We run a regional air-mobility demonstration programme from one test site. Our vehicle workshop will build an electric single-seat flying car, with a closed cabin, four wheels and lift rotors, to show visitors short hops between pads joined by site roads.

1. Carry one occupant of 80 kg. Empty mass is 420 kg at most.
2. Hover loaded for 8 minutes and land with 20% of the charge left.
3. After any one battery, lead, controller or motor fails, still hover loaded with 10% of thrust in hand.
4. Work at 355 V nominal, to suit our chargers.
5. On the ground, reach 50 km/h, start on a 10% slope, and turn with the body's middle on a radius of 2.5 m. Use the 110/70-12 tyres we stock.
6. Touch down level at 1 m/s, with the rotors still carrying the weight.
7. Park in a bay 5.5 m long and 5 m wide, rotors included. The occupant gets in on either side without passing under a rotor.
8. One action by the occupant stops all lift, but leaves steering and braking alive. The parked car holds without any power.
9. Work outdoors at 0 to 35 °C and on wet roads. Keep the cabin shut off from wheels, batteries and ground.
10. Two people with hand tools exchange a damaged lift unit on site.
11. We build five a year. Aim for €140,000 in material and bought units per car, and €20,000 in tooling for the whole design.
12. Our shop mills, turns, welds, cuts and bends sheet, thermoforms, prints and paints. Our suppliers cast, forge, extrude, laminate, mould plastics and rubber, cut gears, heat-treat, and make circuit boards and harnesses.

Flights take place under the site's experimental permit.

## Design

**What has to be lifted**

1. **Load cases at the real mass.** My group estimates are batteries 127 kg, pods 82, arms and carrier 38, frame and cabin walls 83, skin and doors 40, wheel corners 87, seat and electronics 21. Unrounded, that is about 479 kg before cables, over the limit of 420. I therefore size everything for 479 + 80 = 559 kg, or 5.48 kN.

2. **Eight rotors in four coaxial pairs.** Four single rotors can't lose one. Eight separate rotors in a ring 5 m across could each be 1.38 m, with 12.0 m² of disc against 10.8 m² here. But their discs touch all round, so nobody gets in without passing under one, and they need eight arms. Four pairs of 1.85 m sweep 4.55 x 4.25 m and leave 2,700 - 1,850 = 850 mm between front and rear discs, beside the door.

3. **Four isolated supplies.** Each pack feeds the upper rotor of one pod, the lower rotor of the diagonally opposite pod, and one wheel. Losing a pack leaves six balanced rotors at 5,484 / 6 = 914 N each, of 1,075 N. One large battery would be simpler but fails requirement 3.

4. **Direct-drive lift motors, 13 kW continuous and 25 kW peak.** A gearbox would add a part that can stop a rotor. Ideal hover power is 79 kW; with losses I estimate 120 kW from the packs and 13 kW at each shaft. With one supply out, the shaft needs about 13 x (914/685)^1.5 = 20 kW.

5. **Packs.** Two 178 V, 18 Ah modules in series give 356 V and 6.4 kWh. Four packs at 80% and 120 kW last about 10 minutes. Two lie under the floor and two are stacked in the tail, in welded 1.5 mm 5052 cases with gasketed covers and vents.

**Getting the thrust into the cabin**

6. **Arms of 7075-T6 tube, 75 x 4.** A pod's full thrust of 2,150 N acts 1.40 m from the outer saddle: 3.0 kNm over 15,000 mm³ gives 200 MPa. 6061 would leave little margin for fatigue. Carbon would be lighter, but stock tube is sawn and drilled and serves the cost aim.

7. **Split sockets between two plates.** The saddles stand 210 mm apart, so the moment becomes 14.3 kN at the inner one and 16.5 kN at the outer. Two M8 bolts at each saddle are drawn to 26 kN apiece. They enter from below into captive nuts, so an arm is released from the cabin. A cross bolt stops twisting and is drawn to only 12 kN, since it squeezes a hollow tube.

8. **Welded S355 cage.** The tubes are 30 x 30 with walls of 1.5 or 2 mm, and 30 x 50 x 2 under the carrier. A pillar between the side windows takes the front arms' lift to the sill, so the roof rail hardly bends.

**Driving and landing**

9. **Four hub motors.** A 10% slope with rolling drag takes about 630 N, or 144 Nm at the wheels. Two motors rated 60 Nm give 120 and would need their peak; four give 240, and three still give 180.

10. **Four steered wheels.** For a radius of 2.5 m, front steering alone needs 43 degrees at the inner wheel. Steering both axles needs 23, and each wheel has 30. A rear wheel carries about 1,640 N with the kingpin meeting the ground 56 mm from the tyre's middle: 0.9 x 1,640 x 0.056 = 83 Nm, or about 100 with the twist of the tyre's own contact patch, against the actuator's 100 rated and 150 peak. A servo of 1.27 Nm through a 100:1 strain wave reducer at 80% supplies the rated torque. Two 32006 tapered bearings carry the kingpin.

11. **Double wishbones and coil-over struts.** At 70 N/mm over a 55 mm stroke, with 8 mm of preload, each spring stores 136 J. Four store 543 J, against 280 J at 1 m/s.

12. **Spring-applied calipers** hold the parked car without current.

**Stopping lift without losing the road**

13. **A stop board for each supply, without a processor.** A four-pole button opens all four contactors. Brakes and steering stay alive on 24 V: two converters supply it in normal running, and a battery after a stop. A computer reset opens nothing, because it must power a trip relay to do so.

**Skin, doors and cabin**

14. **Vacuum-formed ABS and polycarbonate.** Laminate would be lighter, but its moulds and lay-up hours suit neither the tooling limit nor five cars. Along the cabin, side panels and sill covers are held through 10 mm holes round 7 mm shoulders, which leave 1.5 mm of play each way; pillar panels and door frames sit on 2 mm foam tape, because plastic grows more than steel. The play is still too small: each side panel is also screwed fast to the nose post, 1.44 m from its rear shoulder, where 20 °C moves it about 2 mm, so holes and wells must be wider. Its seam with the tail panel, which is itself screwed to the frame, lies about 2 m from that post and must be able to slide 3 mm.

15. **Short doors.** A fixed quarter panel ahead of each door keeps the swing clear of the front rotor. Between the open door and the front disc, about 0.34 m is left at the door's foot and 0.6 m at its top.

16. **Sheet walls** of 1 to 1.2 mm 5052 stand between the cabin and the wheels, packs and ground. The bulkhead's top stands up to 0.1 m ahead of the skin, which would leave the cabin open to the tail packs, so a ledge of 1 mm sheet runs back from it, with sealant under its flange. The ledge ends 3 mm short of the skin, so that the back panel comes off, and a foam edge that reaches 4 mm closes the rest. Soft sealant fills the 2 mm between each rear pillar and its panel, above and below the tape. Grommets that only edge the three lead holes in the wall below would leave them open too, so theirs have a tight way for each lead. The cabin floor, of 2.5 mm 6061, ends 2 mm short of the door sill tubes, above the packs; the wall below the bulkhead and the firewall's foot end as far short of the tubes beside them. Sealant must be specified at all these edges.

**Cables**

Each lift motor's 13 mm power cable runs from a keyed plug at the bulkhead through the roof and the arm. Each wheel's leads pass a grommet, then hang in slack loops to the moving parts.

**Making**

- Frame: tubes sawn, drilled and welded in a jig; pivots reamed and sleeves tapped after welding.
- Walls, pack cases, carrier and motor plates: laser-cut and bent where needed. Flat blanks suit this volume.
- Sockets, pod clamps, wishbones, steering bases, knuckles: milled. Kingpins: turned and ground.
- Skins: formed on simple tools with draft and trimmed; those of ABS are painted. Doors: routed sheet.
- Blocks and ribs that follow the skin: printed PA12, without tools.
- Bought: motors, propellers, controllers, modules, actuators, struts, calipers, seat, switchgear.

**Assembly and service**

1. Weld, ream and coat the frame.
2. Hang wishbones and struts on the frame; build the wheel corners on the bench and hang them on the wishbones.
3. Fit footwell, belly pan and packs, with service plugs out.
4. Fit cabin walls, floor, computers, seat and controls.
5. Fit the roof carrier with slack sockets, then the bulkhead with its ledge, and the harness.
6. Fit sills, pillar panels and door frames.
7. Push each finished arm onto its stop pin, tighten and plug in.
8. Fit remaining panels, doors and windscreen; propellers last.

The back panel unscrews from the cabin, to reach the switchgear. The tail panel, over two packs, also has screws at the bumper and, from below, along its seams.

**Check**

1. Occupant 80 kg: met in the load cases. Empty mass 420 kg: missed, at about 479 kg plus cables. At least 59 kg and the cables' own weight must come out of frame, wheel corners and packs before release; what each can spare has to be worked out, and smaller packs cost hover time.
2. Hover 8 minutes: to be tested; estimate 10.
3. One failure: 1,075 / 914 leaves nearly 18% by calculation, if the load is centred between the pods. It then stays above 10% up to 597 kg, so cables may add 38 kg. That is in air at 15 °C; at 35 °C it is 6.5% thinner, and 1,005 / 914 leaves just under 10% before any cables: missed until the mass under 1 comes out. To be tested.
4. 355 V: met, 356 V.
5. Speed: 690 rpm on a 460 mm tyre is 59.8 km/h, met. Slope: met, 240 Nm against 144. Turn: met, 2.0 m. Tyres: met.
6. Touchdown: to be tested; springs store 543 J against 280.
7. Bay: met, 4.55 x 4.25 m. Entry: to be tested; the way between the discs is narrow beside the open door.
8. Stop and parking: to be tested.
9. Weather: to be tested. Air flows through the lift motors, so their windings are coated. Sealing: missed at the edges of the floor, the wall below the bulkhead and the firewall's foot, and round the arms, whose holes in the skin need seals that aren't in the model yet; elsewhere to be tested; the ledge's foam reaches 4 mm over a gap of 3, which squeezes it by 1, and grommets grip each lead in the wall below.
10. Arm exchange: to be tested.
11. Cost: not costed; material, bought units and the 15 forming tools must be priced against both limits. Stock-tube arms, formed skins, flat sheet and printed blocks serve it.
12. Making: within the shop's and suppliers' processes, but for grinding the kingpins and plating their washers and the copper links; a grinder and a plater must be found.

Weak spots still open:
- Loaded hover takes all of the lift motors' continuous rating, and cables push it past: mass must come out, or stronger motors go in.
- An arm bends about 49 mm at full thrust. With a 20 kg pod it nods near 7 Hz, which the rotors pass through on starting. How fast they must do so, and what the arm bears there, has to be worked out.
- The lower blades turn 1.47 m above the ground with the wheels hanging, and lower once the car stands on its springs, so the pad must be clear of people. The car's handbook, still to be written, must therefore allow flight only between pads that have a fence well clear of the discs, with its gate kept shut while they turn, and have the occupant keep the doors shut until the blades stand still. Whether the site can fence its pads is a question to the buyer, not answered yet.

The model doesn't yet include the changes needed before release: it still has the frame, wheel corners and packs at their full mass, side panels without enough room to grow, and no seals round the arms or at the edges named under 16.

design.py (build123d, millimetres) builds the pieces and their assembly, and ends with product, the parts list, where each made piece names the folder of its shop programs. Its other words: bodies: what moves as one, the first standing still; joins: how the copies of a body hold; joints: a tree, each at 0 in the pose drawn; stops: copies that meet at the end of a range; loops: pins that close a linkage; rolls: how it runs on the floor; springs: their two ends; cables: drawn only; order: each copy with the way it comes from, and how far; show: about six seconds of the product at work; along: threaded on before the wire is fixed; carries: the load of its use; yearly: how many are made in a year; spec: the ratings, loads, sizes and flows of such a product; drives: what moves each axis; tools: tool points with their payload; balances: it walks, flies, swims or balances. Part 1 of 5:

FILE: design.py
"""Single-seat flying car: four driven and steered wheels, eight lift rotors in coaxial pairs. x forward, y left, z up."""
import functools
import math

from build123d import *


# ---- Main sizes
WHEELBASE, TRACK, TYRE_D, TYRE_W = 1640, 1200, 460, 110
AXLE_X, WHEEL_Y, WHEEL_Z = WHEELBASE / 2, TRACK / 2, TYRE_D / 2
POD_FRONT_X, POD_REAR_X, POD_Y, ARM_Z = 1160, -1540, 1200, 1678
ARM_FRONT_ANGLE, ARM_REAR_ANGLE = 42, 135  # in plan, from straight ahead
ARM_D, ARM_WALL = 75, 4

WALL, BOND, SEAM = 3, 0.1, 0.18  # panel wall; bond line and seam where plastic is bonded to plastic
GAP, TAPE, TAPE_W, TAPE_OFF = 2, 2, 9, 6.5  # round a panel that is screwed on; foam tape, which lets a bonded panel grow on the steel, and its place off a tube's middle
CABIN_Y, STRIP_Y, FENDER_Y = 410, 310, 655  # cabin side, edge of the middle panels, arch band
SKIRT_Z, BELT_Z, NOSE_Z, SCREEN_Z, SEAM_X = 165, 790, 610, 1690, -446  # lower edge and the seams
ARCH_Z, ARCH_R, BAND_R, BAND_RISE = 283, 250, 294, 9
SCREEN_LAP = 16
# Cabin, from the pillar's foot over the roof to the nose: x, z at STRIP_Y; x, z where the side turns flat; crown in x, z
CABIN = [
    (-554, 700, -488, 700, -18, 0), (-574, 800, -507, 800, -18, 0), (-630, 1090, -563, 1090, -18, 0),
    (-680, 1350, -614, 1350, -18, 0), (-694, 1425, -628, 1425, -18, 0), (-745, 1490, -642, 1495, -18, -4),
    (-822, 1535, -668, 1545, -16, -4), (-818, 1590, -690, 1590, -14, 0), (-797, 1640, -698, 1625, -14, 0),
    (-785, 1705, -696, 1648, -14, 4), (-755, 1742, -675, 1662, -8, 8), (-660, 1748, -610, 1662, 0, 9),
    (-480, 1755, -470, 1658, 0, 9), (-340, 1756, -340, 1656, 0, 9), (60, 1754, 60, 1656, 0, 9),
    (280, 1748, 245, 1656, 4, 10), (390, 1716, 320, 1648, 14, 12), (468, 1644, 376, 1608, 26, 14),
    (598, 1468, 480, 1468, 34, 14), (863, 1100, 745, 1100, 38, 14), (1080, 800, 962, 800, 38, 12),
    (1150, 703, 1018, 722, 38, 4), (1112, 635, 1012, 650, 38, -4), (1062, 570, 992, 570, 38, 0)]
# Lower body, from the tail's foot along the door to the nose's foot: x, z at CABIN_Y; the axle (-1, 1) and the angle
# round its arch, or 0 and x under the sill; the section's foot (share of the way to the arch, rise) and its shoulder (share)
LOWER = [
    (-1138, 70, -1, 218, 0.06, 45, 0.35), (-1138, 260, -1, 185, 0.1, 45, 0.45), (-1138, 430, -1, 156, 0.08, 45, 0.4),
    (-1055, 565, -1, 131, 0.08, 45, 0.4), (-890, 627, -1, 104, 0.08, 45, 0.4), (-730, 644, -1, 80, 0.08, 45, 0.4),
    (-620, 680, -1, 64, 0.14, 36, 0.55), (-550, 778, -1, 56, 0.24, 20, 0.72), (-480, 803, -1, 49, 0.26, 22, 0.75),
    (-380, 755, -1, 40, 0.25, 24, 0.75), (-285, 635, -1, 28, 0.24, 26, 0.75), (-205, 490, -1, 12, 0.2, 30, 0.75),
    (-145, 372, -1, -10, 0.14, 34, 0.7), (-50, 372, -1, -34, 0.1, 34, 0.6), (30, 372, 0, -250, 0.14, 36, 0.4),
    (230, 372, 0, 330, 0.14, 36, 0.4), (310, 372, 1, 214, 0.12, 34, 0.55), (400, 372, 1, 190, 0.18, 32, 0.65),
    (495, 515, 1, 160, 0.25, 30, 0.7), (610, 700, 1, 128, 0.22, 32, 0.65), (650, 731, 1, 116, 0.2, 36, 0.6),
    (770, 731, 1, 98, 0.18, 40, 0.55), (895, 731, 1, 82, 0.18, 40, 0.55), (935, 685, 1, 73, 0.18, 40, 0.5),
    (995, 605, 1, 61, 0.16, 42, 0.45), (1098, 518, 1, 41, 0.12, 45, 0.4), (1178, 340, 1, 10, 0.1, 45, 0.35),
    (1174, 60, 1, -38, 0.1, 45, 0.3)]
SILL_FOOT_Y, SILL_FOOT_Z = 530, 110
# Tail and nose between the side panels: x, z at STRIP_Y; crown in x, z; and, where they leave the side panel's edge, x, z at CABIN_Y
TAIL_X = -1144
TAIL = [(TAIL_X, 70, 0, 0), (TAIL_X, 260, 0, 0), (TAIL_X, 433, 0, 0), (-1062, 571, -6, 5), (-893, 634, -2, 8), (-731, 652, 0, 8),
        (-622, 698, -8, 6), (-566, 765, -18, 2, -520, 745), (-580, 840, -18, 0, -518, 840)]
NOSE = [(1040, 690, 38, 0, 975, 690), (1075, 615, 38, 0, 1000, 605), (1122, 533, 30, 6), (1200, 342, 26, 0), (1196, 60, 26, 0)]
# Sill cover: x from the middle, height, y of its face
SILL = [(0, 303, 565), (200, 303, 565), (335, 303, 570), (412, 268, 600), (482, 223, 650), (550, 222, 658), (610, 222, 658)]
SILL_X, SILL_FLANGE_Z, SILL_DRAFT = 568, 366, 4
SILL_RELIEF = [(535, 445, 12), (535, 570, 60), (580, 648), (620, 648), (620, 445)]  # in plan, for the steered tyre
SILL_WEDGE, SILL_WEDGE_Y = [(206, 277, 3), (214, 217, 3), (257, 263, 3)], (568, 577)  # corners x, z; its face at the top and at the tip
BUMPER_Y, BUMPER_Z, BUMPER_DEPTH, BUMPER_EDGE, BUMPER_CORNER, BUMPER_FLARE = 275, 333, 34, 12, 28, (70, 19)  # its face; the foot is so much wider and higher
# Door and fixed quarter panel: corners x, z, radius; their upright edges lie on the middle of the pillar tubes
PILLAR_LEAN, SCREEN_LEAN, DOOR_TOP_Z, DOOR_GAP, DOOR_T, DOOR_OPEN = 11, 36, 1585, 3, 4, 70
MIDDLE_PILLAR_AT, MIDDLE_LEAN, SPLIT_Z = (292, 985), 18, 470  # between the two windows; where the seam on it meets the lower edge
DOOR_FOOT, QUARTER_FOOT = [(398, 376, 100), (-141, 376, 95), (-276, 626, 700), (-402, 790, 190)], [(902, 724, 6), (872, 735, 100), (633, 735, 85)]
REAR_WINDOW = [(-505, 1455, 35), (-414, 985, 35), (225, 985, 35), (75, 1455, 35)]
FRONT_WINDOW = [(180, 1440, 25), (327, 985, 55), (690, 985, 25), (360, 1440, 25)]
PANE_T, PANE_LAP = 2, 14
HINGE_Z, HINGE_Y, HINGE_AHEAD, HINGE_LEAF_HOLES, HINGE_FOOT_HOLES = (880, 1380), 417.5, 2, [(40, -16), (40, 16)], (-7, 7)
LATCH_Z, LATCH_PITCH, LATCH_HOLE, HANDLE_L, SWITCH_PITCH, SWITCH_GAP = 900, 44, 14, 160, 22, 1.5
DOOR_RAIL, DOOR_RAILS, STILE_BEHIND, STILE_Z = 25, {"Door rail": (-430, 940), "Door top rail": (-500, 1530)}, 34, (470, 1555)  # rear ends x, z
DOOR_SCREWS_X, QUARTER_SCREW, SEAL_T, SEAL_L = {"Door rail": -264, "Door top rail": -232}, (601, 733), 3, 430
SILL_EYE_X, RAIL_EYE_X, EYE_PITCH = -90, 184, 36  # the ends of the door's check rope
REAR_ARM_HOLE = [(-771, 1636, 34), (-687, 1636, 46), (-687, 1720, 30), (-771, 1720, 44)]
FRONT_ARM_HOLE = [(204, 1632, 54), (346, 1632, 36), (346, 1726, 52), (204, 1726, 36)]
SILL_NOTCH = [(-608, 100), (-608, 227), (-496, 230, 60), (-362, 312, 150), (362, 312, 150), (496, 230, 60), (608, 227), (608, 100)]
SIDE_SCREW_Z, SIDE_SCREW_MIDDLE, SIDE_SCREW_FRONT, SIDE_HOLE_D, BLOCK_D = 711, (-335, 564), (500, 350), 18, 34
SILL_SCREW_Z, BUMPER_SCREW_Y, AERIAL_AT = 340, 238, (12.73, 0.87)
RIVET_NUT_HOLE, RIVET_NUT_HEAD, FLOAT_HOLE, BLOCK_FLOOR = 7, 1, 10, 4  # a panel floats 1.5 each way on the shoulders of its screws
PANEL_SHOULDER_D, PANEL_THREAD, PANEL_GRIPS = 7, 10, (WALL, BLOCK_FLOOR, WALL + BLOCK_FLOOR)
SEAM_RIBS, RIB_W, RIB_T, RIB_SCREW_INSET, WING_BLOCK_Z = {"tail": (0.5, 3.4), "nose": (24, 26)}, 44, (8, 16), 28, 585  # places along the side panel's edge
NOSE_LEAD_AT, BRAKE_LEAD_AT = (21.3, 1.8), (7.83, 0)  # the lamps' leads, on the cabin's surface

# ---- Frame: welded S355 box tube
TUBE, TUBE_WALL, MAIN_TUBE_WALL, ROOF_TUBE_H = 30, 1.5, 2, 50
LOW_Z, SILL_Z, UPPER_Z, WAIST_Z, RAIL_Z = 195, 370, 555, 725, 1585
KNEE = 110  # the brace under the roof rail's rear corner
INNER_Y, OUTER_Y = 185, CABIN_Y - WALL - TAPE - TUBE / 2
BAY_X, FRONT_X, REAR_X, DASH_X, BRACE_X = 534, 965, TAIL_X + WALL + BOND + TUBE / 2, 700, 680
SEAT_TUBES_X, SEAT_POST_Y, SEAT_BOLT_Y, SEAT_FOOT_T, HARNESS_Z, STRAP_Y, ANCHOR_T = (-330, -30, 330), 225, 260, 10, 1090, 70, 4
FLOOR_SCREW_Y, FLOOR_X = (120, 290), (-345, 346, 411)  # rear edge, front edge, and that beside the footwell
COLUMN_BOLT_Y, COLUMN_L, DASH_BOLT_Y = 45, 520, (190, 290)
PAN_T, FLOOR_T, BULKHEAD_T, BULKHEAD_V, BULKHEAD_SCREWS_V = 1.2, 2.5, 1.2, (-190, 700), (-160, 250, 660)
PAN_SCREWS_X, SILL_RAIL_SCREWS_X = (-1090, -680, -380, 30, 400, 620, 810, 930), (-450, 30, 420)
FOOT_PLATE_X, FOOT_PLATE_T, PEDALS = (470, 600, 830), 4, [("Pedal", 580, -80), ("Pedal", 580, 80)]
LINER_T, LINER_BEND, LINER_FLANGE, LINER_SCREW_Y = 1, 2, 26, 80  # the sheets that shut the cabin off from wheels, packs and ground
FOOTWELL_TOP_Z, HEEL_ANGLE, LIP_H, SHELF_FOLD_X, SHELF_DROP, SHELF_SCREWS_X, BACK_WALL_SCREW_Y = 575, 53, 42, 985, 45, (690, 830), 230
PANEL_SCREW_U, PANEL_BLOCKS = 292, {"Tail block": ("tail", -50), "Back block lower": ("back", 150), "Back block upper": ("back", 620)}  # on the bulkhead: skin, height
CHARGE_SOCKET_AT, CABLE_WAY_D, FLOOR_GROMMET_AT, WALL_GROMMET_AT = (-300, 400), 52, (-386, 130), (90, 470)  # the last: y, z
ARM_SOCKETS_Y, ARM_SOCKET_V, ARM_SOCKET_WAYS, ARM_SOCKET_PITCH = {"front": 190, "rear": 65}, 650, 36, 88  # on the bulkhead, a way for each of a pod's two rails
SPACER_D, SPACER_WALL = 16, 3
PILOT, VENT, ACCESS = 3.3, 4, 10  # for tapping screws 4.2; against welding gas; for a screw's head and the driver
CRUSH_D, CRUSH_WALL, WELD_CHAMFER = 12, 1.5, 1.2  # sleeves, welded in and dressed flush where an M8 bolt passes through a tube
BOLT_SLEEVE_D, BOLT_SLEEVE_WALL = 16, 3.5  # where the carrier's bolts, at full preload, pass through a tube
POST_SLEEVE_D = 8  # where a panel's screw passes through a tube
SLEEVE_HOLES = (POST_SLEEVE_D, CRUSH_D, BOLT_SLEEVE_D)
CORNER_LEADS = [(10, 300, 285), (4, 285, 295), (6, 270, 310)]  # to hub motor, caliper and steering: diameter, y, z
GROMMET_AT, GROMMET_D, BRACKET_W, BRACKET_T = (546, 286, 297), 52, 70, 3

# ---- Wheel corner: double wishbones, a steering base with the kingpin, a hub motor
CHANNEL, CHANNEL_WALL, POST_PITCH = 40, 4, 220
PIVOT_Y, PIVOT_LOW_Z, PIVOT_HIGH_Z, PIN_D, BUSH_D = 224, 220, 380, 10, 12
WISHBONE_L, WISHBONE_T, DROOP, BUMP, EYE_W, EYE_END, WISHBONE_NOTCH = 186, 20, 14, 25, 25.8, 12, 68
KINGPIN_TILT, KINGPIN_Z, SCRUB, STEER = 12, 300, 56, 30
BASE_W, BASE_H, BASE_IN, BASE_OUT, LUG_R, STRUT_SLOT = 70, 65, 43, 35, 15, 22
BEARING_BORE, BEARING_D, BEARING_W, SEAL_D, SEAL_W, COLLAR_D, COLLAR_W = 30, 55, 17, 42, 7, 36, 17  # 32006 X and its seal
CUP_SHOULDER_D, CAGE_ROOM = 49, 3  # its mounting sizes
SHIM_T, SHIM_BORE, AXLE_THREAD = 0.5, 48, 30
STUB_D, STUB_PRESS, DRIVE_L, KEY, KEYSEAT, KEYWAY_TOP = 25, 0.03, 35, (8, 7, 28), 4, 15.8  # two keys DIN 6885 at each end of the kingpin
ACTUATOR_D, ACTUATOR_PITCH, REDUCER_H, SERVO_D, SERVO_H = 100, 56, 70, 90, 90
KEY_PRESS, CUP_SEAT, CONE_SEAT = 0.02, BEARING_D - 0.04, BEARING_BORE + 0.02  # keyseats P9, housing P7, shaft n6
KNUCKLE_W, EAR_IN, EAR_TOP, EAR_T, KNUCKLE_Y, KNUCKLE_FOOT_Z = 56, 27, -2, 32, (506, 532), 203
CALIPER_HOLES = [(519, 262), (519, 288)]
DISC_Y, DISC_D, DISC_T, DISC_PCD = 538, 190, 4, 80
COVER_D, COVER_SEAT, COVER_PCD = 370, 45, 56
SPRING_D, SPRING_WIRE, SPRING_FITTED, SPRING_FREE, SPRING_TOP = 58, 9, 200, 208, 45

# ---- Roof carrier and pods
CLAMP_W, CLAMP_T, CLAMP_GAP, CLAMP_BOLT, CLAMP_PITCH = 124, 15, 1, 50, 210
SADDLE_T, SOCKET_WEB, FITTED_HOLE, CLINCH_HOLE, CARRIER_WAYS = 30, 8, 8.2, 10.5, [(-170, 77), (-314, 65)]
SADDLE_PLAY, SADDLE_LEAD_IN, SADDLE_LEAD_ANGLE, STOP_PIN = 0.2, 2.5, 30, (8, 30)
CARRIER_H, CARRIER_T, CARRIER_BOLT_Y, SPINE_W, SPINE_WALL, SPINE_BOLTS_X = 100, 5, 225, 50, 3, (-350, -130)
COLLAR_OD, COLLAR_FROM, COLLAR_L = 88, 1110, 150
POD_CLAMP_X, POD_H, PLATE_T, PLATE_D, POD_SCREW_R, ARM_OVER = 118, 144, 5, 352, 165, 17
POD_WALL, SLEEVE_D, SLEEVE_L, SLEEVE_TIP, POD_TOP = 2, 102, 365, 40, 113
POD_PROFILE = [(228, 0), (226, 36, 40), (204, 62, 50), (182, 77, 12), (152, 77, 4), (146, 88, 6), (108, 115)]  # inside of the shell: radius, height, rounding
BAND_H, BAND_ANGLE, LEAD_HOLE_D, LEAD_HOLE_Z = 44, 135, 5, 10
MOTOR_D, MOTOR_PCD, BELL_Z, HUB_Z, PROP_PCD, PROP_HUB_H, PRESSURE_T = 210, 120, (104, 172), 192, 70, 36, 5
ESC_SIZE, ESC_Y, ESC_HOLES = (170, 84, 45), 66, [(-72, 80), (72, 80), (-60, 120), (60, 120)]
FAN_SIZE, FAN_T, FAN_PITCH, PLATE_W, PLATE_WINDOW, PLATE_WINDOW_Y = 80, 25, 71.5, 264, (70, 36), 104
VENT_R, VENT_W, VENT_ANGLE = 166, 22, 52  # four slots in each shell's step: the rotors' wash enters above and leaves below
SLEEVE_SCREW_X, SLEEVE_RING_L, BAND_END_R = -340, 20, 12
BLADE = [(-30, 60, 0, 28), (85, 80, 2, 28), (200, 150, 21, 20), (315, 158, 17, 16), (430, 142, 13, 12), (545, 124, 10.5, 10), (660, 104, 8.5, 8), (775, 82, 7, 6), (890, 56, 6, 4), (960, 4, 6, 1)]  # radius, chord, twist, thickness; the rotor is 1850 across
PROP_ANGLES = {"front left": (54, -75), "front right": (-16, -60), "rear left": (30, 44), "rear right": (43, 17)}  # upper, lower

# ---- Batteries and electrics
PACK_L, PACK_W, PACK_H, PACK_T, PACK_EAR, PACK_BOLT_X, PACK_BOLT_Y = 464, 300, 141, 1.5, 33, 253, 120
RIM_W, RIM_T, GASKET_T, GASKET_SQUEEZED, PACK_VENT_D, PACK_VENT_Y, VENT_NUT_T = 12, 4, 2, 1.5, 20, 80, 3.5
FLOOR_PACK_X, FLOOR_PACK_Y, TAIL_PACK_X, MODULE = 13, 166, -BAY_X - PACK_BOLT_X, (222, 284, 132)
MODULES_X, SOCKET_Z, SOCKET_PITCH = (-111.5, 111.5), 75, 52
BOX_SIZE, BOX_V, BOX_WALL, CHANNELS_U, FUSE_V, CONTACTOR_V, SWITCHGEAR_H, POLE_PITCH = (380, 280, 56), 130, 3, (-135, -45, 45, 135), 45, -55, 36, 36
BOX_SLOT, BOX_SLOT_W = (72, 26), 24  # the cable ways; in their seals the leads: place across the channel, diameter
PACK_LEADS, BRANCH_LEADS = {"pack": (0, 18), "coil": (24, 5)}, {"wheel": (-26, 8), "front": (-10, 13), "rear": (7, 13), "charge": (20, 6), "converter": (29, 6)}
BOARD_SIZE, BOARD_T, BOARD_HOLES, BOARDS_X, BOARDS_Y = (76, 72), 1.6, [(-33, -31), (33, -31), (33, 31), (-33, 31)], -95, (120, 40, -40, -120)
BOARD_PLUGS = {"left supply": (-28, 17), "right supply": (-28, -17), "computer": (-26, 0), "contactor": (8, -24), "switches": (27, 14)}
X, Y, Z = Vector(1, 0, 0), Vector(0, 1, 0), Vector(0, 0, 1)


def facing(origin, way, x_dir=None):
    """A place whose z points that way."""
    return Location(Plane(origin, x_dir=x_dir, z_dir=way))


def pillar_x(z):
    return -487 - (z - BELT_Z) * math.tan(math.radians(PILLAR_LEAN))


def screen_x(z):
    return 373 + (DOOR_TOP_Z - z) * math.tan(math.radians(SCREEN_LEAN))


def middle_x(z):
    return MIDDLE_PILLAR_AT[0] - (z - MIDDLE_PILLAR_AT[1]) * math.tan(math.radians(MIDDLE_LEAN))


DOOR_CUT = [(pillar_x(BELT_Z - 200), BELT_Z - 200, 0), (pillar_x(DOOR_TOP_Z), DOOR_TOP_Z, 140), (screen_x(DOOR_TOP_Z), DOOR_TOP_Z, 150),
            (screen_x(770), 770, 20), (905, 722, 10), (905, BELT_Z - 200, 0)]
DOOR_EDGE_Z = DOOR_TOP_Z - DOOR_GAP
DOOR = [(pillar_x(798) + DOOR_GAP, 798), (pillar_x(DOOR_TOP_Z) + DOOR_GAP, DOOR_EDGE_Z, 137), *((middle_x(z) - DOOR_GAP / 2, z, 6) for z in (DOOR_EDGE_Z, SPLIT_Z - 2)), *DOOR_FOOT]
QUARTER = [*((middle_x(z) + DOOR_GAP / 2, z, 4) for z in (SPLIT_Z + 2, DOOR_EDGE_Z)), (screen_x(DOOR_TOP_Z) - 2, DOOR_EDGE_Z, 147), (screen_x(770) - 4, 770, 17), *QUARTER_FOOT]
SIDE_SCREWS = [(pillar_x(SIDE_SCREW_Z), SIDE_SCREW_Z), SIDE_SCREW_MIDDLE, SIDE_SCREW_FRONT]


# ======== Surfaces of the skin
def blend(rows, t):
    """The smooth curve that the rows guide: at a whole t it lies midway between rows t and t + 1."""
    k = min(max(int(t), 0), len(rows) - 3)
    f = t - k
    return [(1 - f) ** 2 * (u + v) / 2 + 2 * f * (1 - f) * v + f * f * (v + w) / 2 for u, v, w in zip(*rows[k:k + 3])]


def steps(a, b, count):
    return [a + (b - a) * i / count for i in range(count + 1)]


def stations(surface, a, b, s, step=28):
    """Places from a to b along a surface: at least five to a row, and about a step apart."""
    ends = [a, *range(math.floor(a) + 1, math.ceil(b)), b]
    return [t for p, q in zip(ends, ends[1:]) for t in steps(p, q, max(round(5 * (q - p)), round((surface(q, s) - surface(p, s)).length / step), 1))[:-1]] + [b]


def cabin(t, s):
    """The cabin's skin: s runs from 0 in the middle over 1 at STRIP_Y to 2 on the flat side; below 0 on the right."""
    x, z, flat_x, flat_z, crown_x, crown_z = blend(CABIN, t)
    edge, crown, f = Vector(x, STRIP_Y, z), Vector(crown_x, 0, crown_z), abs(s) - 1
    if f <= 0:
        return Vector(x, STRIP_Y * s, z) + crown * (1 - s * s)
    corner = Vector(x, CABIN_Y, z) - crown * (2 * (CABIN_Y - STRIP_Y) / STRIP_Y)
    p = edge * (1 - f) ** 2 + corner * (2 * f * (1 - f)) + Vector(flat_x, CABIN_Y, flat_z) * (f * f)
    return Vector(p.X, math.copysign(p.Y, s), p.Z)


def fender_rib(x, z, axle, place, foot, rise, shoulder, spread=0):
    """Guide points of one section of the left side panel, from inside the cabin's side to inside the arch."""
    edge = Vector(x, CABIN_Y, z)
    out = Vector(math.cos(math.radians(place)), 0, math.sin(math.radians(place))) if axle else Vector(0, 0, 1)
    band = Vector(axle * AXLE_X, FENDER_Y, ARCH_Z) + out * (BAND_R * (1 + spread / 8)) if axle else Vector(place, SILL_FOOT_Y, SILL_FOOT_Z)
    run = Vector(band.X - x, 0, band.Z - z)
    way = out if run.length < 150 else -run.normalized()
    way /= max(way.dot(out), 0.7)
    first = run * foot + Vector(0, rise, 0)
    high = band.Y - CABIN_Y - BAND_RISE
    return [edge - first, edge + first, edge + run * shoulder + Vector(0, high * (0.9 - 0.6 * max(shoulder - 0.35, 0)), 0),
            band + way * 7 - Vector(0, BAND_RISE + 5, 0), band, band - way * 24, band - way * (2 * (BAND_R - ARCH_R) + 16)]


TURNS = [0.5, *(math.radians(a[3] - b[3]) if a[2] == b[2] != 0 else 0.4 for a, b in zip(LOWER, LOWER[1:])), 0.5]
RIBS = [[c for p in fender_rib(*row, before * after) for c in p] for row, before, after in zip(LOWER, TURNS, TURNS[1:])]


def across(ribs, t, s):
    row = blend(ribs, t)
    return Vector(blend([row[i:i + 3] for i in range(0, len(row), 3)], s))


def fender(t, s):
    return across(RIBS, t, s)


def middle_ribs(rows, sides):
    """Sections of the tail or the nose, from the right side panel across to the left one, into which they run smoothly."""
    ribs = []
    for (x, z, crown_x, crown_z, *own), side in zip(rows, sides):
        if own:
            edge, first = Vector(own[0], CABIN_Y, own[1]), Vector((own[0] - x) * 0.75, 22, (own[1] - z) * 0.75)
            half = [edge - first, edge + first]
        else:
            half = fender_rib(*side)[:2]
        half = [Vector(x + crown_x * 0.4, STRIP_Y - 70, z + crown_z * 0.4), Vector(x - crown_x * 0.1, STRIP_Y + 30, z - crown_z * 0.1), *half]
        ribs.append([c for p in (*(Vector(p.X, -p.Y, p.Z) for p in half[::-1]), Vector(x + crown_x * 1.2, 0, z + crown_z * 1.2), *half) for c in p])
    return ribs


TAIL_RIBS, NOSE_RIBS = middle_ribs(TAIL, LOWER), middle_ribs(NOSE, LOWER[-len(NOSE):])


def tail(t, s):
    return across(TAIL_RIBS, t, s)


def nose(t, s):
    return across(NOSE_RIBS, t, s)


NUT_FACE_Y = OUTER_Y + TUBE / 2 + RIVET_NUT_HEAD
SILL_FLANGE_Y = NUT_FACE_Y + WALL


def sill_rib(x, top, y):
    """From the flange on the frame over the sill's top and down its face."""
    rise = (y - CABIN_Y) * math.tan(math.radians(SILL_DRAFT))
    points = [(SILL_FLANGE_Y, 2 * SILL_FLANGE_Z - top), (SILL_FLANGE_Y, top + rise + 20), (SILL_FLANGE_Y, top + rise), (CABIN_Y + 20, top + rise - 2), (y - 28, top + 2), (y, top), (y, top - 28), (y - 9, 2 * SKIRT_Z - top)]
    return [c for p in points for c in (x, *p)]


SILL_RIBS = [sill_rib(-x, *rest) for x, *rest in SILL[:0:-1]] + [sill_rib(*row) for row in SILL]


def sill(t, s):
    return across(SILL_RIBS, t, s)


def lifted(surface, t, s, lift):
    """The point that lies lift outside the surface; t runs clockwise as seen from the right, s toward the left."""
    e = 1e-4
    return surface(t, s) + (surface(t + e, s) - surface(t - e, s)).cross(surface(t, s + e) - surface(t, s - e)).normalized() * lift


def patch(surface, ts, ss, lift):
    """A loft through the surface's sections."""
    return Shell.make_loft([Wire([Edge.make_spline([lifted(surface, t, s, lift) for s in ss], parameters=ss)]) for t in ts]).face()


def rim_edge(face, surface, t, s):
    return face.edges().sort_by_distance(surface(t, s))[0]


def panel(surface, ts, ss, lift=0.0, wall=WALL, flat=None):
    """A wall under a surface. flat: a corner (x, z) up to which the cabin's flat side is filled in."""
    skins = [patch(surface, ts, ss, h) for h in (lift, lift - wall)]
    middle_t, middle_s = ts[len(ts) // 2], ss[len(ss) // 2]
    rims = [[rim_edge(skin, surface, *at) for skin in skins] for at in ((ts[0], middle_s), (ts[-1], middle_s), (middle_t, ss[0]), (middle_t, ss[-1]))]
    if flat:
        edges = rims.pop()
        closing = [[Edge.make_line(edge @ end, (flat[0], (edge @ end).Y, flat[1])) for edge in edges] for end in (0, 1)]
        skins += [Face(Wire([edge, first, last])) for edge, first, last in zip(edges, *closing)]
        rims += closing
    solid = Solid(Shell(skins + [Face.make_surface_from_curves(*pair) for pair in rims]))
    return solid if solid.volume > 0 else Solid(solid.wrapped.Complemented())


def between(x=(-2000, 2000), y=(-2000, 2000), z=(0, 2000)):
    return Solid.make_box(x[1] - x[0], y[1] - y[0], z[1] - z[0], Plane((x[0], y[0], z[0])))


def trimmed(x=(-2000, 2000), y=(-2000, 2000), z=(0, 2000)):
    """The box between a panel's seams."""
    return between(*((low + SEAM / 2, high - SEAM / 2) for low, high in (x, y, z)))


def outline(corners):
    """A face through corners (u, v) or (u, v, radius)."""
    radii = [c[2] if len(c) > 2 else 0 for c in corners]
    points, edges, ends = [Vector(c[0], c[1]) for c in corners], [], []
    for a, p, b, r in zip(points[-1:] + points, points, points[1:] + points[:1], radii):
        u, v = (a - p).normalized(), (b - p).normalized()
        half = math.radians(u.get_angle(v)) / 2
        ends.append((p + u * (r / math.tan(half)), p + (u + v).normalized() * (r / math.sin(half) - r), p + v * (r / math.tan(half))))
    for (a, middle, b), following, r in zip(ends, ends[1:] + ends[:1], radii):
        if r:
            edges.append(Edge.make_three_point_arc(a, middle, b))
        if (following[0] - b).length > 1e-6:
            edges.append(Edge.make_line(b, following[0]))
    face = Face(Wire(edges))
    return face if face.normal_at().Z > 0 else -face


# Each panel's part of its surface: the surface, places along it, places across it
RIM, MIDDLE = steps(0.92, 2, 14), steps(-1.2, 1.2, 36)
PATCHES = {
    "side": lambda: (fender, stations(fender, -0.4, len(LOWER) - 1.6, 0), steps(-0.25, 5, 32)),
    "tail": lambda: (tail, stations(tail, -0.4, len(TAIL) - 1.9, 3.5), steps(-0.3, 7.3, 38)),
    "nose": lambda: (nose, stations(nose, 0, len(NOSE) - 1.6, 3.5), steps(-0.3, 7.3, 38)),
    "sill": lambda: (sill, stations(sill, 0, len(SILL_RIBS) - 2, 3), steps(0, 6, 36)),
    "pillar": lambda: (cabin, stations(cabin, 0, 12, 1), RIM),
    "frame": lambda: (cabin, stations(cabin, 11, len(CABIN) - 1.7, 1), RIM),
    "back": lambda: (cabin, stations(cabin, 0, 9.2, 1), MIDDLE),
    "cap": lambda: (cabin, stations(cabin, 7.3, 12.2, 1), MIDDLE),
    "roof": lambda: (cabin, stations(cabin, 11, 16.6, 1), MIDDLE),
    "screen": lambda: (cabin, stations(cabin, 14.4, len(CABIN) - 1.7, 1), MIDDLE)}
FLAT_CORNERS = {"pillar": (-380, 700), "frame": (-570, 570)}
LAPPED = WALL + SEAM  # roof and windscreen lie on the door frames


def on_cabin(t, s, lift=0.0):
    """A place on the cabin's skin, with z pointing outward."""
    return facing(lifted(cabin, t, s, lift), lifted(cabin, t, s, 1) - cabin(t, s))


AERIALS = [on_cabin(AERIAL_AT[0], s, LAPPED) for s in (AERIAL_AT[1], -AERIAL_AT[1])]
SILL_SCREW_X = -pillar_x(SILL_SCREW_Z)
SILL_HOLES = [(way * x, z) for x, z in ((SILL_SCREW_X, SILL_SCREW_Z), SIDE_SCREW_FRONT) for way in (-1, 1)]
BLOCK_FEET = [NUT_FACE_Y, NUT_FACE_Y, SILL_FLANGE_Y]  # the front block stands on the sill cover's flange


@functools.cache
def make_side_panel_left():
    with BuildPart() as part:
        add(panel(*PATCHES["side"]()))
        add(between(y=(CABIN_Y + GAP, 700), z=(SKIRT_Z, 900)), mode=Mode.INTERSECT)
        with BuildSketch(Plane.XZ):
            with Locations((-AXLE_X, ARCH_Z), (AXLE_X, ARCH_Z)):
                Circle(ARCH_R)
            add(outline(SILL_NOTCH))
            with Locations(*SIDE_SCREWS):
                Circle(SIDE_HOLE_D / 2)
        extrude(amount=-700, mode=Mode.SUBTRACT)
    return part.part


def other_side(piece):
    with BuildPart() as part:
        add(mirror(piece, Plane.XZ, mode=Mode.PRIVATE))
    return part.part


def make_side_panel_right():
    return other_side(make_side_panel_left())


@functools.cache
def make_pillar_panel_left():
    with BuildPart() as part:
        add(panel(*PATCHES["pillar"](), flat=FLAT_CORNERS["pillar"]))
        add(trimmed(x=(-900, SEAM_X), y=(STRIP_Y, 500), z=(BELT_Z, 1800)), mode=Mode.INTERSECT)
        with BuildSketch(Plane.XZ):
            add(outline(DOOR_CUT))
            add(outline(REAR_ARM_HOLE))
        extrude(amount=-700, mode=Mode.SUBTRACT)
    return part.part


def make_pillar_panel_right():
    return other_side(make_pillar_panel_left())


@functools.cache
def make_door_frame_left():
    with BuildPart() as part:
        add(panel(*PATCHES["frame"](), flat=FLAT_CORNERS["frame"]))
        add(trimmed(x=(SEAM_X, 1200), y=(STRIP_Y, 500), z=(NOSE_Z, 1800)), mode=Mode.INTERSECT)
        with BuildSketch(Plane.XZ):
            add(outline(DOOR_CUT))
            add(outline(FRONT_ARM_HOLE))
        extrude(amount=-700, mode=Mode.SUBTRACT)
        with Locations(on_cabin(*NOSE_LEAD_AT)):
            Hole(LEAD_HOLE_D / 2, 6)
    return part.part


def make_door_frame_right():
    return other_side(make_door_frame_left())


def make_back_panel():
    with BuildPart() as part:
        add(panel(*PATCHES["back"]()))
        add(trimmed(y=(GAP - STRIP_Y, STRIP_Y - GAP), z=(BELT_Z, SCREEN_Z - GAP)), mode=Mode.INTERSECT)
        with Locations(on_cabin(*BRAKE_LEAD_AT)):
            Hole(LEAD_HOLE_D / 2, 6)
    return part.part


def make_roof_cap():
    with BuildPart() as part:
        add(panel(*PATCHES["cap"]()))
        add(trimmed(x=(-900, SEAM_X), y=(-STRIP_Y, STRIP_Y), z=(SCREEN_Z, 1800)), mode=Mode.INTERSECT)
    return part.part


def make_roof_panel():
    with BuildPart() as part:
        add(panel(*PATCHES["roof"](), lift=LAPPED))
        add(trimmed(x=(SEAM_X, 600), y=(-STRIP_Y - SCREEN_LAP, STRIP_Y + SCREEN_LAP), z=(SCREEN_Z, 1800)), mode=Mode.INTERSECT)
        with Locations(*AERIALS):
            Hole(4, 10)
    return part.part


def make_windscreen():
    with BuildPart() as part:
        add(panel(*PATCHES["screen"](), lift=LAPPED))
        add(trimmed(y=(-STRIP_Y - SCREEN_LAP, STRIP_Y + SCREEN_LAP), z=(NOSE_Z + 8, SCREEN_Z)), mode=Mode.INTERSECT)
    return part.part


def make_tail_panel():
    with BuildPart() as part:
        add(panel(*PATCHES["tail"]()))
        add(trimmed(y=(-CABIN_Y, CABIN_Y), z=(SKIRT_Z, BELT_Z - GAP)), mode=Mode.INTERSECT)
        with Locations(*(facing((TAIL_X, y, LOW_Z), -X) for y in (-BUMPER_SCREW_Y, BUMPER_SCREW_Y))):
            Hole(3.3, 6)
    return part.part


def make_nose_panel():
    with BuildPart() as part:
        add(panel(*PATCHES["nose"]()))
        add(trimmed(y=(-CABIN_Y, CABIN_Y), z=(SKIRT_Z, NOSE_Z - GAP)), mode=Mode.INTERSECT)
    return part.part


def make_sill_cover():
    with BuildPart() as part:
        add(panel(*PATCHES["sill"]()))
        add(trimmed(x=(-SILL_X, SILL_X), z=(SKIRT_Z, SILL_FLANGE_Z)), mode=Mode.INTERSECT)
        for way in (-1, 1):
            extrude(outline([(way * x, *rest) for x, *rest in SILL_RELIEF]), amount=400, mode=Mode.SUBTRACT)
        with BuildSketch(Plane.XZ), Locations(*SILL_HOLES):
            Circle(FLOAT_HOLE / 2)
        extrude(amount=-CABIN_Y - 10, mode=Mode.SUBTRACT)
    return part.part


def make_sill_wedge(side):
    """A facet of the sill, bonded on so that one tool forms both sills"""
    (_, top, _), (_, tip, _), _ = SILL_WEDGE
    with BuildPart() as part:
        with BuildSketch(Plane.XZ.offset(-550)):
            add(outline(SILL_WEDGE))
        extrude(amount=-40)
        split(bisect_by=patch(*PATCHES["sill"](), BOND), keep=Keep.BOTH)
        add(part.solids().sort_by(Axis.Y)[-1], mode=Mode.REPLACE)
        split(bisect_by=Plane((0, SILL_WEDGE_Y[0], top), z_dir=(0, top - tip, SILL_WEDGE_Y[1] - SILL_WEDGE_Y[0])), keep=Keep.BOTTOM)
    return part.part if side > 0 else other_side(part.part)


def bumper_body(inset, foot):
    """The bumper's block along z, inset inside its outer faces; it runs on below the skirt."""
    with BuildPart() as part:
        for z in (foot, BUMPER_DEPTH - inset):
            half, top = (size + flare * (1 - z / BUMPER_DEPTH) - inset * math.hypot(1, flare / BUMPER_DEPTH) for size, flare in zip((BUMPER_Y, BUMPER_Z), BUMPER_FLARE))
            with BuildSketch(Plane.XY.offset(z)):
                add(outline([(-half, 100 + z), (half, 100 + z), (half, top), (-half, top)]))
        loft(ruled=True)
        fillet([edge for edge in part.edges() if foot < edge.center().Z < z - 1], BUMPER_CORNER - inset)
        fillet(part.edges().group_by(Axis.Z)[-1], BUMPER_EDGE - inset)
    return part.part


def make_bumper():
    with BuildPart() as part:
        add(bumper_body(0, 0))
        add(bumper_body(WALL, -1), mode=Mode.SUBTRACT)
        add(trimmed(x=both(BUMPER_Y + BUMPER_FLARE[0] - WALL), y=(SKIRT_Z, 400), z=(0, 100)), mode=Mode.INTERSECT)
        with Locations((-BUMPER_SCREW_Y, LOW_Z, BUMPER_DEPTH), (BUMPER_SCREW_Y, LOW_Z, BUMPER_DEPTH)):
            Hole(3.3)
    return part.part


def make_bumper_spacer():
    return sleeve(SPACER_D, SPACER_D - 2 * SPACER_WALL, BUMPER_DEPTH - WALL)


@functools.cache
def inner_skin(name):
    return patch(*PATCHES[name](), -WALL - BOND)


def make_side_block(number, side):
    """Bonded behind the side panel; its screw sits at the foot of a well. Along y, from the frame outward"""
    x, z = SIDE_SCREWS[number]
    with BuildPart() as part:
        with BuildSketch(Plane((x, BLOCK_FEET[number], z), z_dir=Y)):
            Circle(BLOCK_D / 2)
        extrude(amount=240)
        split(bisect_by=inner_skin("side"), keep=Keep.BOTH)
        add(part.solids().sort_by(Axis.Y)[0], mode=Mode.REPLACE)
        with Locations(facing((x, BLOCK_FEET[number] + BLOCK_FLOOR + 240, z), Y)):
            CounterBoreHole(FLOAT_HOLE / 2, SIDE_HOLE_D / 2, 240, 250)
    return part.part if side > 0 else other_side(part.part)


def bonded_block(foot, skin, reach):
    """A post from its foot up to the inside of a panel, with a pilot hole in the foot"""
    with BuildPart() as part:
        with BuildSketch(Plane(foot)):
            Circle(BLOCK_D / 2)
        extrude(amount=reach)
        split(bisect_by=inner_skin(skin), keep=Keep.BOTH)
        add(part.solids().sort_by_distance(foot.position)[0], mode=Mode.REPLACE)
        with Locations(foot):
            Hole(PILOT / 2, 20)
    return part.part


def make_nose_block(z):
    """Bonded behind the nose and screwed from behind, through a cross tube."""
    return bonded_block(facing((FRONT_X + TUBE / 2, 0, z), X), "nose", 300)


def make_wing_block(side):
    """Bonded behind the front wing and screwed from inside, through the nose post."""
    block = bonded_block(facing((FRONT_X, OUTER_Y + TUBE / 2, WING_BLOCK_Z), Y), "side", 250)
    return block if side > 0 else other_side(block)


def in_seam(t, inset, y):
    """inset inside the side panel's edge, in the plane at y."""
    p, way = fender(t, 0), (fender(t + 0.01, 0) - fender(t - 0.01, 0)).normalized()
    return Vector(p.X, y, p.Z) + Y.cross(way) * inset


def rib_screws(end, y):
    return [in_seam(t, RIB_SCREW_INSET, y) for t in steps(*SEAM_RIBS[end], 8)[1::3]]


def make_seam_rib(end, wing, side):
    """One of the two flanges, bonded behind the tail or nose and behind the wing, by which these are screwed together"""
    y, thickness = (CABIN_Y, RIB_T[1]) if wing else (CABIN_Y - RIB_T[0], RIB_T[0])
    outer, inner = (Edge.make_spline([in_seam(t, inset, y) for t in steps(*SEAM_RIBS[end], 8)]) for inset in (-20, RIB_W))
    with BuildPart() as part:
        extrude(Face(Wire([outer, inner, *(Edge.make_line(outer @ at, inner @ at) for at in (0, 1))])), amount=thickness, dir=Y)
        split(bisect_by=inner_skin("side" if wing else end), keep=Keep.BOTH)
        add(part.solids().sort_by_distance(inner @ 0.5)[0], mode=Mode.REPLACE)
        with Locations(*(facing(p, -Y) for p in rib_screws(end, y))):
            Hole(PILOT / 2 if wing else 2.4, 13)
    return part.part if side > 0 else other_side(part.part)


def make_strip(length, thickness):
    """Foam tape or a foam seal, along x."""
    with BuildPart() as part:
        Box(length, TAPE_W, thickness, align=UP)
    return part.part


@functools.cache
def make_nose_lamp(side):
    """A flexible blue strip lamp on the door frame's foot."""
    slanted = lambda t, s: cabin(t + 2 - s, s)
    strip = lambda t, s: slanted(t, s) if s <= 2 else slanted(t, 2) + (slanted(t, 2) - slanted(t, 1.999)) * (1000 * (s - 2))
    with BuildPart() as part:
        add(panel(strip, steps(20.96, 21.24, 4), steps(1.5, 2.22, 18), lift=4 + BOND, wall=4))
    return part.part if side > 0 else other_side(part.part)


def make_brake_lamp():
    with BuildPart() as part:
        add(panel(cabin, steps(7.5, 8.15, 6), steps(-0.7, 0.7, 10), lift=4 + BOND, wall=4))
    return part.part


def make_aerial():
    return turned([(0, 0), (12, 0), (12, 6), (7, 12), (6.5, 60), (4, 64), (0, 64)])


# ======== Doors: flat, drawn in x and z of the body and laid down
def on_pillar(z, ahead=0.0):
    """A place on the pillar tube's middle line, in the body's middle plane: z up the tube, x square to it, forward."""
    return Pos(pillar_x(z), 0, z) * Rot(0, -PILLAR_LEAN, 0) * Pos(ahead, 0, 0)


def on_middle(z, ahead=0.0):
    """The same on the middle pillar."""
    return Pos(middle_x(z), 0, z) * Rot(0, -MIDDLE_LEAN, 0) * Pos(ahead, 0, 0)


LATCH_AT = on_middle(LATCH_Z, -STILE_BEHIND)
LATCH_HOLES = [((LATCH_AT * Pos(0, 0, along)).position, size) for along, size in ((0, LATCH_HOLE), (-LATCH_PITCH / 2, 4.5), (LATCH_PITCH / 2, 4.5))]
DOOR_SCREWS = [(DOOR_SCREWS_X[rail], z) for rail, (_, z) in DOOR_RAILS.items()]


def door_point(hinge_z, x, z):
    p = (on_pillar(hinge_z, HINGE_AHEAD) * Pos(x, 0, z)).position
    return p.X, p.Z


def make_door():
    with BuildPart() as part:
        with BuildSketch():
            add(outline(DOOR))
            add(outline(REAR_WINDOW), mode=Mode.SUBTRACT)
            for z in HINGE_Z:
                with Locations(door_point(z, 0, 0)):
                    RectangleRounded(44, 32, 4, rotation=PILLAR_LEAN, mode=Mode.SUBTRACT)
                with Locations(*(door_point(z, *hole) for hole in HINGE_LEAF_HOLES)):
                    Circle(2.75, mode=Mode.SUBTRACT)
            for p, size in LATCH_HOLES:
                with Locations((p.X, p.Z)):
                    Circle(size / 2, mode=Mode.SUBTRACT)
            with Locations(*DOOR_SCREWS):
                Circle(2.75, mode=Mode.SUBTRACT)
        extrude(amount=DOOR_T)
    return part.part


def make_quarter_panel():
    """It is fixed, so that the door, which ends behind it, swings 260 clear of the rotors."""
    with BuildPart() as part:
        with BuildSketch():
            add(outline(QUARTER))
            add(outline(FRONT_WINDOW), mode=Mode.SUBTRACT)
            with Locations(QUARTER_SCREW):
                Circle(3.3, mode=Mode.SUBTRACT)
        extrude(amount=WALL)
    return part.part


def make_pane(window):
    with BuildPart() as part:
        with BuildSketch():
            add(outline(window))
            offset(amount=PANE_LAP)
        extrude(amount=PANE_T)
    return part.part


def make_pad_eye():
    with BuildPart() as part:
        with BuildSketch():
            SlotOverall(EYE_PITCH + 14, 16)
        extrude(amount=2)
        with BuildSketch(Plane.XZ), Locations((0, 9)):
            Circle(10)
            Circle(6, mode=Mode.SUBTRACT)
        extrude(amount=2, both=True)
        split(bisect_by=Plane.XY)
        with GridLocations(EYE_PITCH, 0, 2, 1):
            Hole(2.25)
    return part.part


def make_hinge_foot():
    face, front = OUTER_Y + TUBE / 2 - HINGE_Y, TUBE / 2 - HINGE_AHEAD
    with BuildPart() as part:
        with BuildSketch(Plane.XY.offset(-14)):
            add(outline([(-1, face), (front, face), (front, face - 27), (front + 3, face - 27), (front + 3, face + 3), (-1, face + 3)]))
        extrude(amount=28)
        with Locations((2, face / 2, 0)):
            Box(6, -face, 20)
        Cylinder(6, 20)
        Cylinder(2.5, 56)
        with Locations(*(facing((front + 3, face - TUBE / 2, z), X) for z in HINGE_FOOT_HOLES)):
            Hole(2.3, 4)
    return part.part


def make_hinge_leaf():
    face = CABIN_Y - WALL + DOOR_T - HINGE_Y
    with BuildPart() as part:
        with Locations((26, face + 2, 0)):
            Box(48, 4, 56)
        Cylinder(6, 56)
        with BuildSketch():  # the heel, which lands on the pillar when the door is open
            add(outline([(-16, CABIN_Y - HINGE_Y), (-5, CABIN_Y - HINGE_Y), (0, 0), (-2, 5), (-16, -3)]), rotation=-DOOR_OPEN)
        extrude(amount=28, both=True)
        Box(44, 40, 28.2, mode=Mode.SUBTRACT)
        Cylinder(2.53, 56, mode=Mode.SUBTRACT)
        with Locations(*(facing((x, face + 4, z), Y) for x, z in HINGE_LEAF_HOLES)):
            Hole(2.75, 5)
    return part.part


LATCH_DEPTH, LATCH_OUT = TAPE + TUBE - DOOR_RAIL + 0.1, -DOOR_RAIL - DOOR_T  # from the stile's inner face to the cam, and to the door's outer face
HANDLE_SEAT, TONGUE_REACH = LATCH_OUT - 24, STILE_BEHIND + TUBE / 2 - SWITCH_GAP


def make_latch_case():
    """z points into the cabin from the stile's inner face."""
    with BuildPart() as part:
        with BuildSketch():
            SlotOverall(LATCH_PITCH + 14, 24)
        extrude(amount=LATCH_DEPTH - 0.1)
        Cylinder(LATCH_HOLE / 2 - 0.1, -LATCH_OUT, align=DOWN)
        Hole(5.03)
        with GridLocations(LATCH_PITCH, 0, 2, 1):
            Hole(2)
    return part.part


def make_latch_cam():
    """The spindle with the tongue, which turns behind the middle pillar, and the inside lever."""
    with BuildPart() as part:
        add(turned([(0, LATCH_OUT - 1), (6.8, LATCH_OUT - 1), (6.8, LATCH_OUT - 0.1), (5, LATCH_OUT - 0.1), (5, LATCH_DEPTH), (9, LATCH_DEPTH), (9, 32), (0, 32)]))
        with BuildSketch(Plane.XY.offset(LATCH_DEPTH + 2.5)) as tongue, Locations((0, (TONGUE_REACH - 12) / 2)):
            SlotOverall(TONGUE_REACH + 12, 24, rotation=90)
        extrude(amount=2.5)
        extrude(tongue.sketch, amount=-2.5, taper=65)  # the ramp that draws the door onto its seals
        with BuildSketch(Plane.XY.offset(32)), Locations((0, -45)):
            SlotOverall(110, 20, rotation=90)
        extrude(amount=7)
        with Locations((0, 0, HANDLE_SEAT + 3)):
            Box(8, 8, LATCH_OUT - HANDLE_SEAT - 3.5, align=UP)
            Cylinder(2, 12, align=UP, mode=Mode.SUBTRACT)
    return part.part


def make_door_handle():
    foot, face = LATCH_OUT - 1, HANDLE_SEAT - 6
    with BuildPart() as part:
        with BuildSketch(Plane.XY.offset(face)), Locations((0, 12 - HANDLE_L / 2)):
            SlotOverall(HANDLE_L, 24, rotation=90)
        extrude(amount=8)
        fillet(part.edges().group_by(Axis.Z)[0], 3)
        with Locations((0, 0, foot)):
            Cylinder(11, foot - face - 4, align=DOWN)
            Box(8.1, 8.1, foot - HANDLE_SEAT - 2.8, align=DOWN, mode=Mode.SUBTRACT)
        with Locations(Pos(0, 0, face) * Rot(180, 0, 0)):
            CounterBoreHole(2.25, 4.5, HANDLE_SEAT - face, 12)
    return part.part


def make_door_switch():
    """On the middle pillar's front face; it senses the tongue's tip, toward +y"""
    with BuildPart() as part:
        with BuildSketch(), Locations((0, 8)):
            RectangleRounded(SWITCH_PITCH + 14, 32, 3)
        extrude(amount=6)
        with GridLocations(SWITCH_PITCH, 0, 2, 1):
            Hole(2.3)
    return part.part


# ======== Plain shapes and standard parts
UP, DOWN = (Align.CENTER, Align.CENTER, Align.MIN), (Align.CENTER, Align.CENTER, Align.MAX)
PITCH = {3: 0.5, 4: 0.7, 5: 0.8, 6: 1, 8: 1.25}
WASHERS = {"Washer M8": (16, 8.4, 1.6), "Washer M10": (20, 10.5, 2), "Washer M20": (37, 21, 3)}  # outside, bore, thickness


def turned(corners):
    """A body of revolution about z through corners (radius, z) or (radius, z, rounding)."""
    with BuildPart() as part:
        with BuildSketch(Plane.XZ):
            add(outline(corners))
        revolve(axis=Axis.Z)
    return part.part


def sleeve(outer, bore, length):
    with BuildPart() as part:
        with BuildSketch():
            Circle(outer / 2)
            Circle(bore / 2, mode=Mode.SUBTRACT)
        extrude(amount=length)
    return part.part


def box_tube(length, width, height, wall, mitres=(0, 0), holes=(), access=False):
    """Sawn box tube along x from 0; holes (x, "Y" or "Z", diameter) pass through both walls. access: the first is wider toward +y."""
    with BuildPart() as part:
        with BuildSketch(Plane.YZ.offset(-2 * width)):
            RectangleRounded(width, height, 2 * wall)
            RectangleRounded(width - 2 * wall, height - 2 * wall, wall, mode=Mode.SUBTRACT)
        extrude(amount=length + 4 * width)
        for x, mitre, keep in zip((0, length), mitres, (Keep.TOP, Keep.BOTTOM)):
            split(bisect_by=Plane((x, 0, 0), z_dir=(1, -math.tan(math.radians(mitre)), 0)), keep=keep)
        for x, along, diameter in holes:
            with Locations(facing((x, 0, 0), Y if along == "Y" else Z)):
                Hole(diameter / 2, height)
            if diameter in SLEEVE_HOLES:  # weld chamfers
                with Locations(*(facing(X * x + way * height / 2, way) for way in ((Y, -Y) if along == "Y" else (Z, -Z)))):
                    CounterSinkHole(diameter / 2, diameter / 2 + WELD_CHAMFER, wall, 90)
        if access:
            with Locations(facing((holes[0][0], width / 2, 0), Y)):
                Hole(ACCESS / 2, 2 * wall)
    return part.part


def tube_plug(width):
    """Ribbed plug; z = 0 on the tube's end."""
    with BuildPart() as part:
        with BuildSketch():
            RectangleRounded(width, width, 2 * TUBE_WALL)
        extrude(amount=2)
        with BuildSketch():
            RectangleRounded(width - 2 * TUBE_WALL, width - 2 * TUBE_WALL, TUBE_WALL)
            Rectangle(width - 8, width - 8, mode=Mode.SUBTRACT)
        extrude(amount=-11)
    return part.part


def tapped(size, depth):
    """What a drill and a tap take out of a blind hole, from z = 0 down."""
    core, drilled = round(size - PITCH[size], 1) / 2, depth + 3 * PITCH[size]
    return turned([(0, 0), (0, -drilled - 0.6 * core), (core, -drilled), (core, -depth), (size / 2, -depth), (size / 2, 0)])

def headed(size, length, head, socket):
    with BuildPart() as part:
        add(turned([(0, -length), (size / 2, -length), (size / 2, 0), *head, (0, head[-1][1])]))
        with BuildSketch(Plane.XY.offset(head[-1][1])):
            RegularPolygon(socket / 2, 6, major_radius=False)
        extrude(amount=-head[-1][1] * 0.55, mode=Mode.SUBTRACT)
    return part.part


def make_cap_screw(size, length):
    head, socket = {3: (5.5, 2.5), 5: (8.5, 4), 6: (10, 5), 8: (13, 6)}[size]
    return headed(size, length, [(head / 2, 0), (head / 2, size * 0.9), (head / 2 - size * 0.1, size)], socket)


def make_button_screw(size, length):
    head, socket = {4: (7.6, 2.5), 5: (9.5, 3), 6: (10.5, 4)}[size]
    return headed(size, length, [(head / 2, 0), (head / 2, size * 0.1), (head * 0.42, size * 0.33), (socket * 0.62, size * 0.55)], socket)


def make_tapping_screw(length):
    return turned([(0, -length), (0.4, -length), (2.1, 3.4 - length), (2.1, 0), (4, 0), (4, 2), (2.6, 3.5), (0, 3.5)])


def make_nut(size):
    flats, body, height = {5: (8, 4.7, 6.2), 6: (10, 5.2, 7), 8: (13, 6.8, 9.2), 20: (30, 18, 24)}[size]
    with BuildPart() as part:
        with BuildSketch():
            RegularPolygon(flats / 2, 6, major_radius=False)
        extrude(amount=body)
        Cylinder(flats * 0.44, height, align=UP)
        Hole(size / 2)
    return part.part


def make_shoulder_screw(length):
    """ISO 7379: shoulder 10 f9, thread M8."""
    with BuildPart() as part:
        add(headed(PIN_D - 0.02, length, [(8, 0), (8, 6.4), (7.4, 7)], 5))
        with Locations((0, 0, -length)):
            Cylinder(4, 13, align=DOWN)
    return part.part


def make_panel_screw(grip):
    """A fairing screw: it is drawn tight on its shoulder, and not on the plastic."""
    with BuildPart() as part:
        add(headed(PANEL_SHOULDER_D, grip, [(7.5, 0), (7.5, 1.2), (5, 3.2), (2.8, 4)], 4))
        with Locations((0, 0, -grip)):
            Cylinder(2.5, PANEL_THREAD, align=DOWN)
    return part.part


def make_key(width, height, length):
    """DIN 6885 A, along z, its foot on x = 0."""
    with BuildPart() as part:
        with BuildSketch(Plane.YZ):
            SlotOverall(length, width, rotation=90)
        extrude(amount=height)
    return part.part


def make_dowel(diameter, length):
    return turned([(0, 0), (diameter / 2, 0), (diameter / 2, length), (0, length)])


def make_rivet_nut():
    """z = 0 on the tube's face; the bulge that setting raises behind the wall isn't drawn"""
    body = RIVET_NUT_HOLE / 2 + 0.04
    return turned([(2.5, -12), (body, -12), (body, 0), (7, 0), (7, RIVET_NUT_HEAD), (2.5, RIVET_NUT_HEAD)])


# ======== Frame
SIDE_BLOCKS, NOSE_BLOCKS = ("rear", "middle", "front"), {"lower": LOW_Z, "upper": UPPER_Z}
TUBES = {}  # name: length, size, wall, mitres, holes; its place; the two ends of its middle line


def member(name, a, b, ends=(None, None), holes=(), wall=TUBE_WALL, access=False, size=(TUBE, TUBE)):
    """A tube from node a to node b. An end is square at its node (None), butts "on" a tube that runs
    that way through the node, or is mitred "to" one that leaves the node that way. Holes: (point, way, diameter)."""
    a, b = Vector(a), Vector(b)
    way = (b - a).normalized()
    across_ = Y if abs(way.Y) < 0.5 else Z
    plane, cuts = Plane(a, x_dir=way, z_dir=across_), []
    for node, inward, end in ((a, way, ends[0]), (b, -way, ends[1])):
        other = Vector(end[1]).normalized() if end else way
        normal = way if not end else other.cross(across_).normalized() if end[0] == "on" else (inward - other).normalized()
        short = size[0] / 2 / abs(normal.dot(way)) if end and end[0] == "on" else 0
        cuts.append((node + inward * short, -math.degrees(math.atan(normal.dot(plane.y_dir) / normal.dot(way)))))
    (start, first), (finish, last) = cuts
    length = (finish - start).length
    drilled = [((Vector(p) - start).dot(way), "Z" if abs(Vector(w).dot(across_)) > 0.5 else "Y", diameter) for p, w, diameter in holes] or [(length / 2, "Z", VENT)]
    TUBES[name] = dict(length=length, size=size, wall=wall, mitres=(first, last), holes=drilled, access=access, at=Location(Plane(start, x_dir=way, z_dir=across_)), nodes=(a, b))


def make_frame_tube(name):
    tube = TUBES[name]
    return box_tube(tube["length"], *tube["size"], tube["wall"], tube["mitres"], tube["holes"], tube["access"])


def on_slope(point, angle, z):
    """Where a line through point (x, z) that rises forward at angle reaches height z."""
    return Vector(point[0] + (z - point[1]) / math.tan(math.radians(angle)), 0, z)


def rising(angle):
    return Vector(math.cos(math.radians(angle)), 0, math.sin(math.radians(angle)))


def arm_place(end, side):
    """A pod's middle, with x pointing outward along its arm."""
    x, angle = (POD_FRONT_X, ARM_FRONT_ANGLE) if end == "front" else (POD_REAR_X, ARM_REAR_ANGLE)
    return Pos(x, side * POD_Y, ARM_Z) * Rot(0, 0, side * angle)


def clamp_reach(end):
    """From a pod to the outer saddle of its socket, whose bolt nearest the middle passes through a roof cross tube."""
    angle = math.radians(ARM_FRONT_ANGLE if end == "front" else ARM_REAR_ANGLE)
    return (POD_Y - CARRIER_BOLT_Y - CLAMP_BOLT * abs(math.cos(angle))) / math.sin(angle)


CORNERS = [("front", 1), ("front", -1), ("rear", 1), ("rear", -1)]
ROOF_TUBES_X = [(arm_place(end, 1) * Pos(-clamp_reach(end), y, 0)).position.X for end, y in (("rear", CLAMP_BOLT), ("front", -CLAMP_BOLT))]
PILLAR_WAY, SCREEN_WAY, FRONT_STAY_ANGLE, REAR_STAY_ANGLE = rising(90 + PILLAR_LEAN), rising(90 + SCREEN_LEAN), 57, 136
FRONT_STAY, REAR_STAY = (SILL_SCREW_X, SILL_SCREW_Z), SIDE_SCREW_MIDDLE
SCREEN_FOOT_Z = DOOR_TOP_Z - (FRONT_X - screen_x(DOOR_TOP_Z)) / math.tan(math.radians(SCREEN_LEAN))
REAR_STAY_TOP_Z = REAR_STAY[1] + (REAR_STAY[0] - pillar_x(REAR_STAY[1])) / (-1 / math.tan(math.radians(REAR_STAY_ANGLE)) - math.tan(math.radians(PILLAR_LEAN)))
POST_TOP_Z = FRONT_STAY[1] + (SIDE_SCREW_FRONT[0] - FRONT_STAY[0]) * math.tan(math.radians(FRONT_STAY_ANGLE))
PACK_TUBES_X = [TAIL_PACK_X - PACK_BOLT_X, TAIL_PACK_X + PACK_BOLT_X, FLOOR_PACK_X - PACK_BOLT_X, FLOOR_PACK_X + PACK_BOLT_X]
pillar = lambda z: Vector(pillar_x(z), 0, z)
both = lambda *values: [s * v for v in values for s in (-1, 1)]
END = TUBE / 2
MIDDLE_WAY, middle = rising(90 + MIDDLE_LEAN), lambda z, ahead=0: Vector(middle_x(z) + ahead / math.cos(math.radians(MIDDLE_LEAN)), 0, z)
MIDDLE_FOOT_Z = FRONT_STAY[1] + (middle_x(FRONT_STAY[1]) - FRONT_STAY[0]) / (1 / math.tan(math.radians(FRONT_STAY_ANGLE)) + math.tan(math.radians(MIDDLE_LEAN)))
WAIST, BRACE_WAY = on_slope(FRONT_STAY, FRONT_STAY_ANGLE, WAIST_Z), Vector(BRACE_X - BAY_X, 0, UPPER_Z - LOW_Z)
FIREWALL_SCREWS_U, SIDE_LINER_SCREWS = (45, 250), [pillar(420), pillar(760), on_slope(REAR_STAY, REAR_STAY_ANGLE, 450)]
FOOTWELL_SCREWS = [*(Vector(BAY_X, 0, LOW_Z) + BRACE_WAY * share for share in (0.3, 0.8)), Vector(760, 0, UPPER_Z)]
HARNESS, DASH_BOLTS_Y = on_pillar(HARNESS_Z), [*both(COLUMN_BOLT_Y), *DASH_BOLT_Y]

# Along the body, drawn in its middle plane
member("Longeron", (REAR_X, 0, LOW_Z), (FRONT_X, 0, LOW_Z), [("on", Z), ("on", Z)], [((x, 0, LOW_Z), Z, PILOT) for x in PAN_SCREWS_X], MAIN_TUBE_WALL)
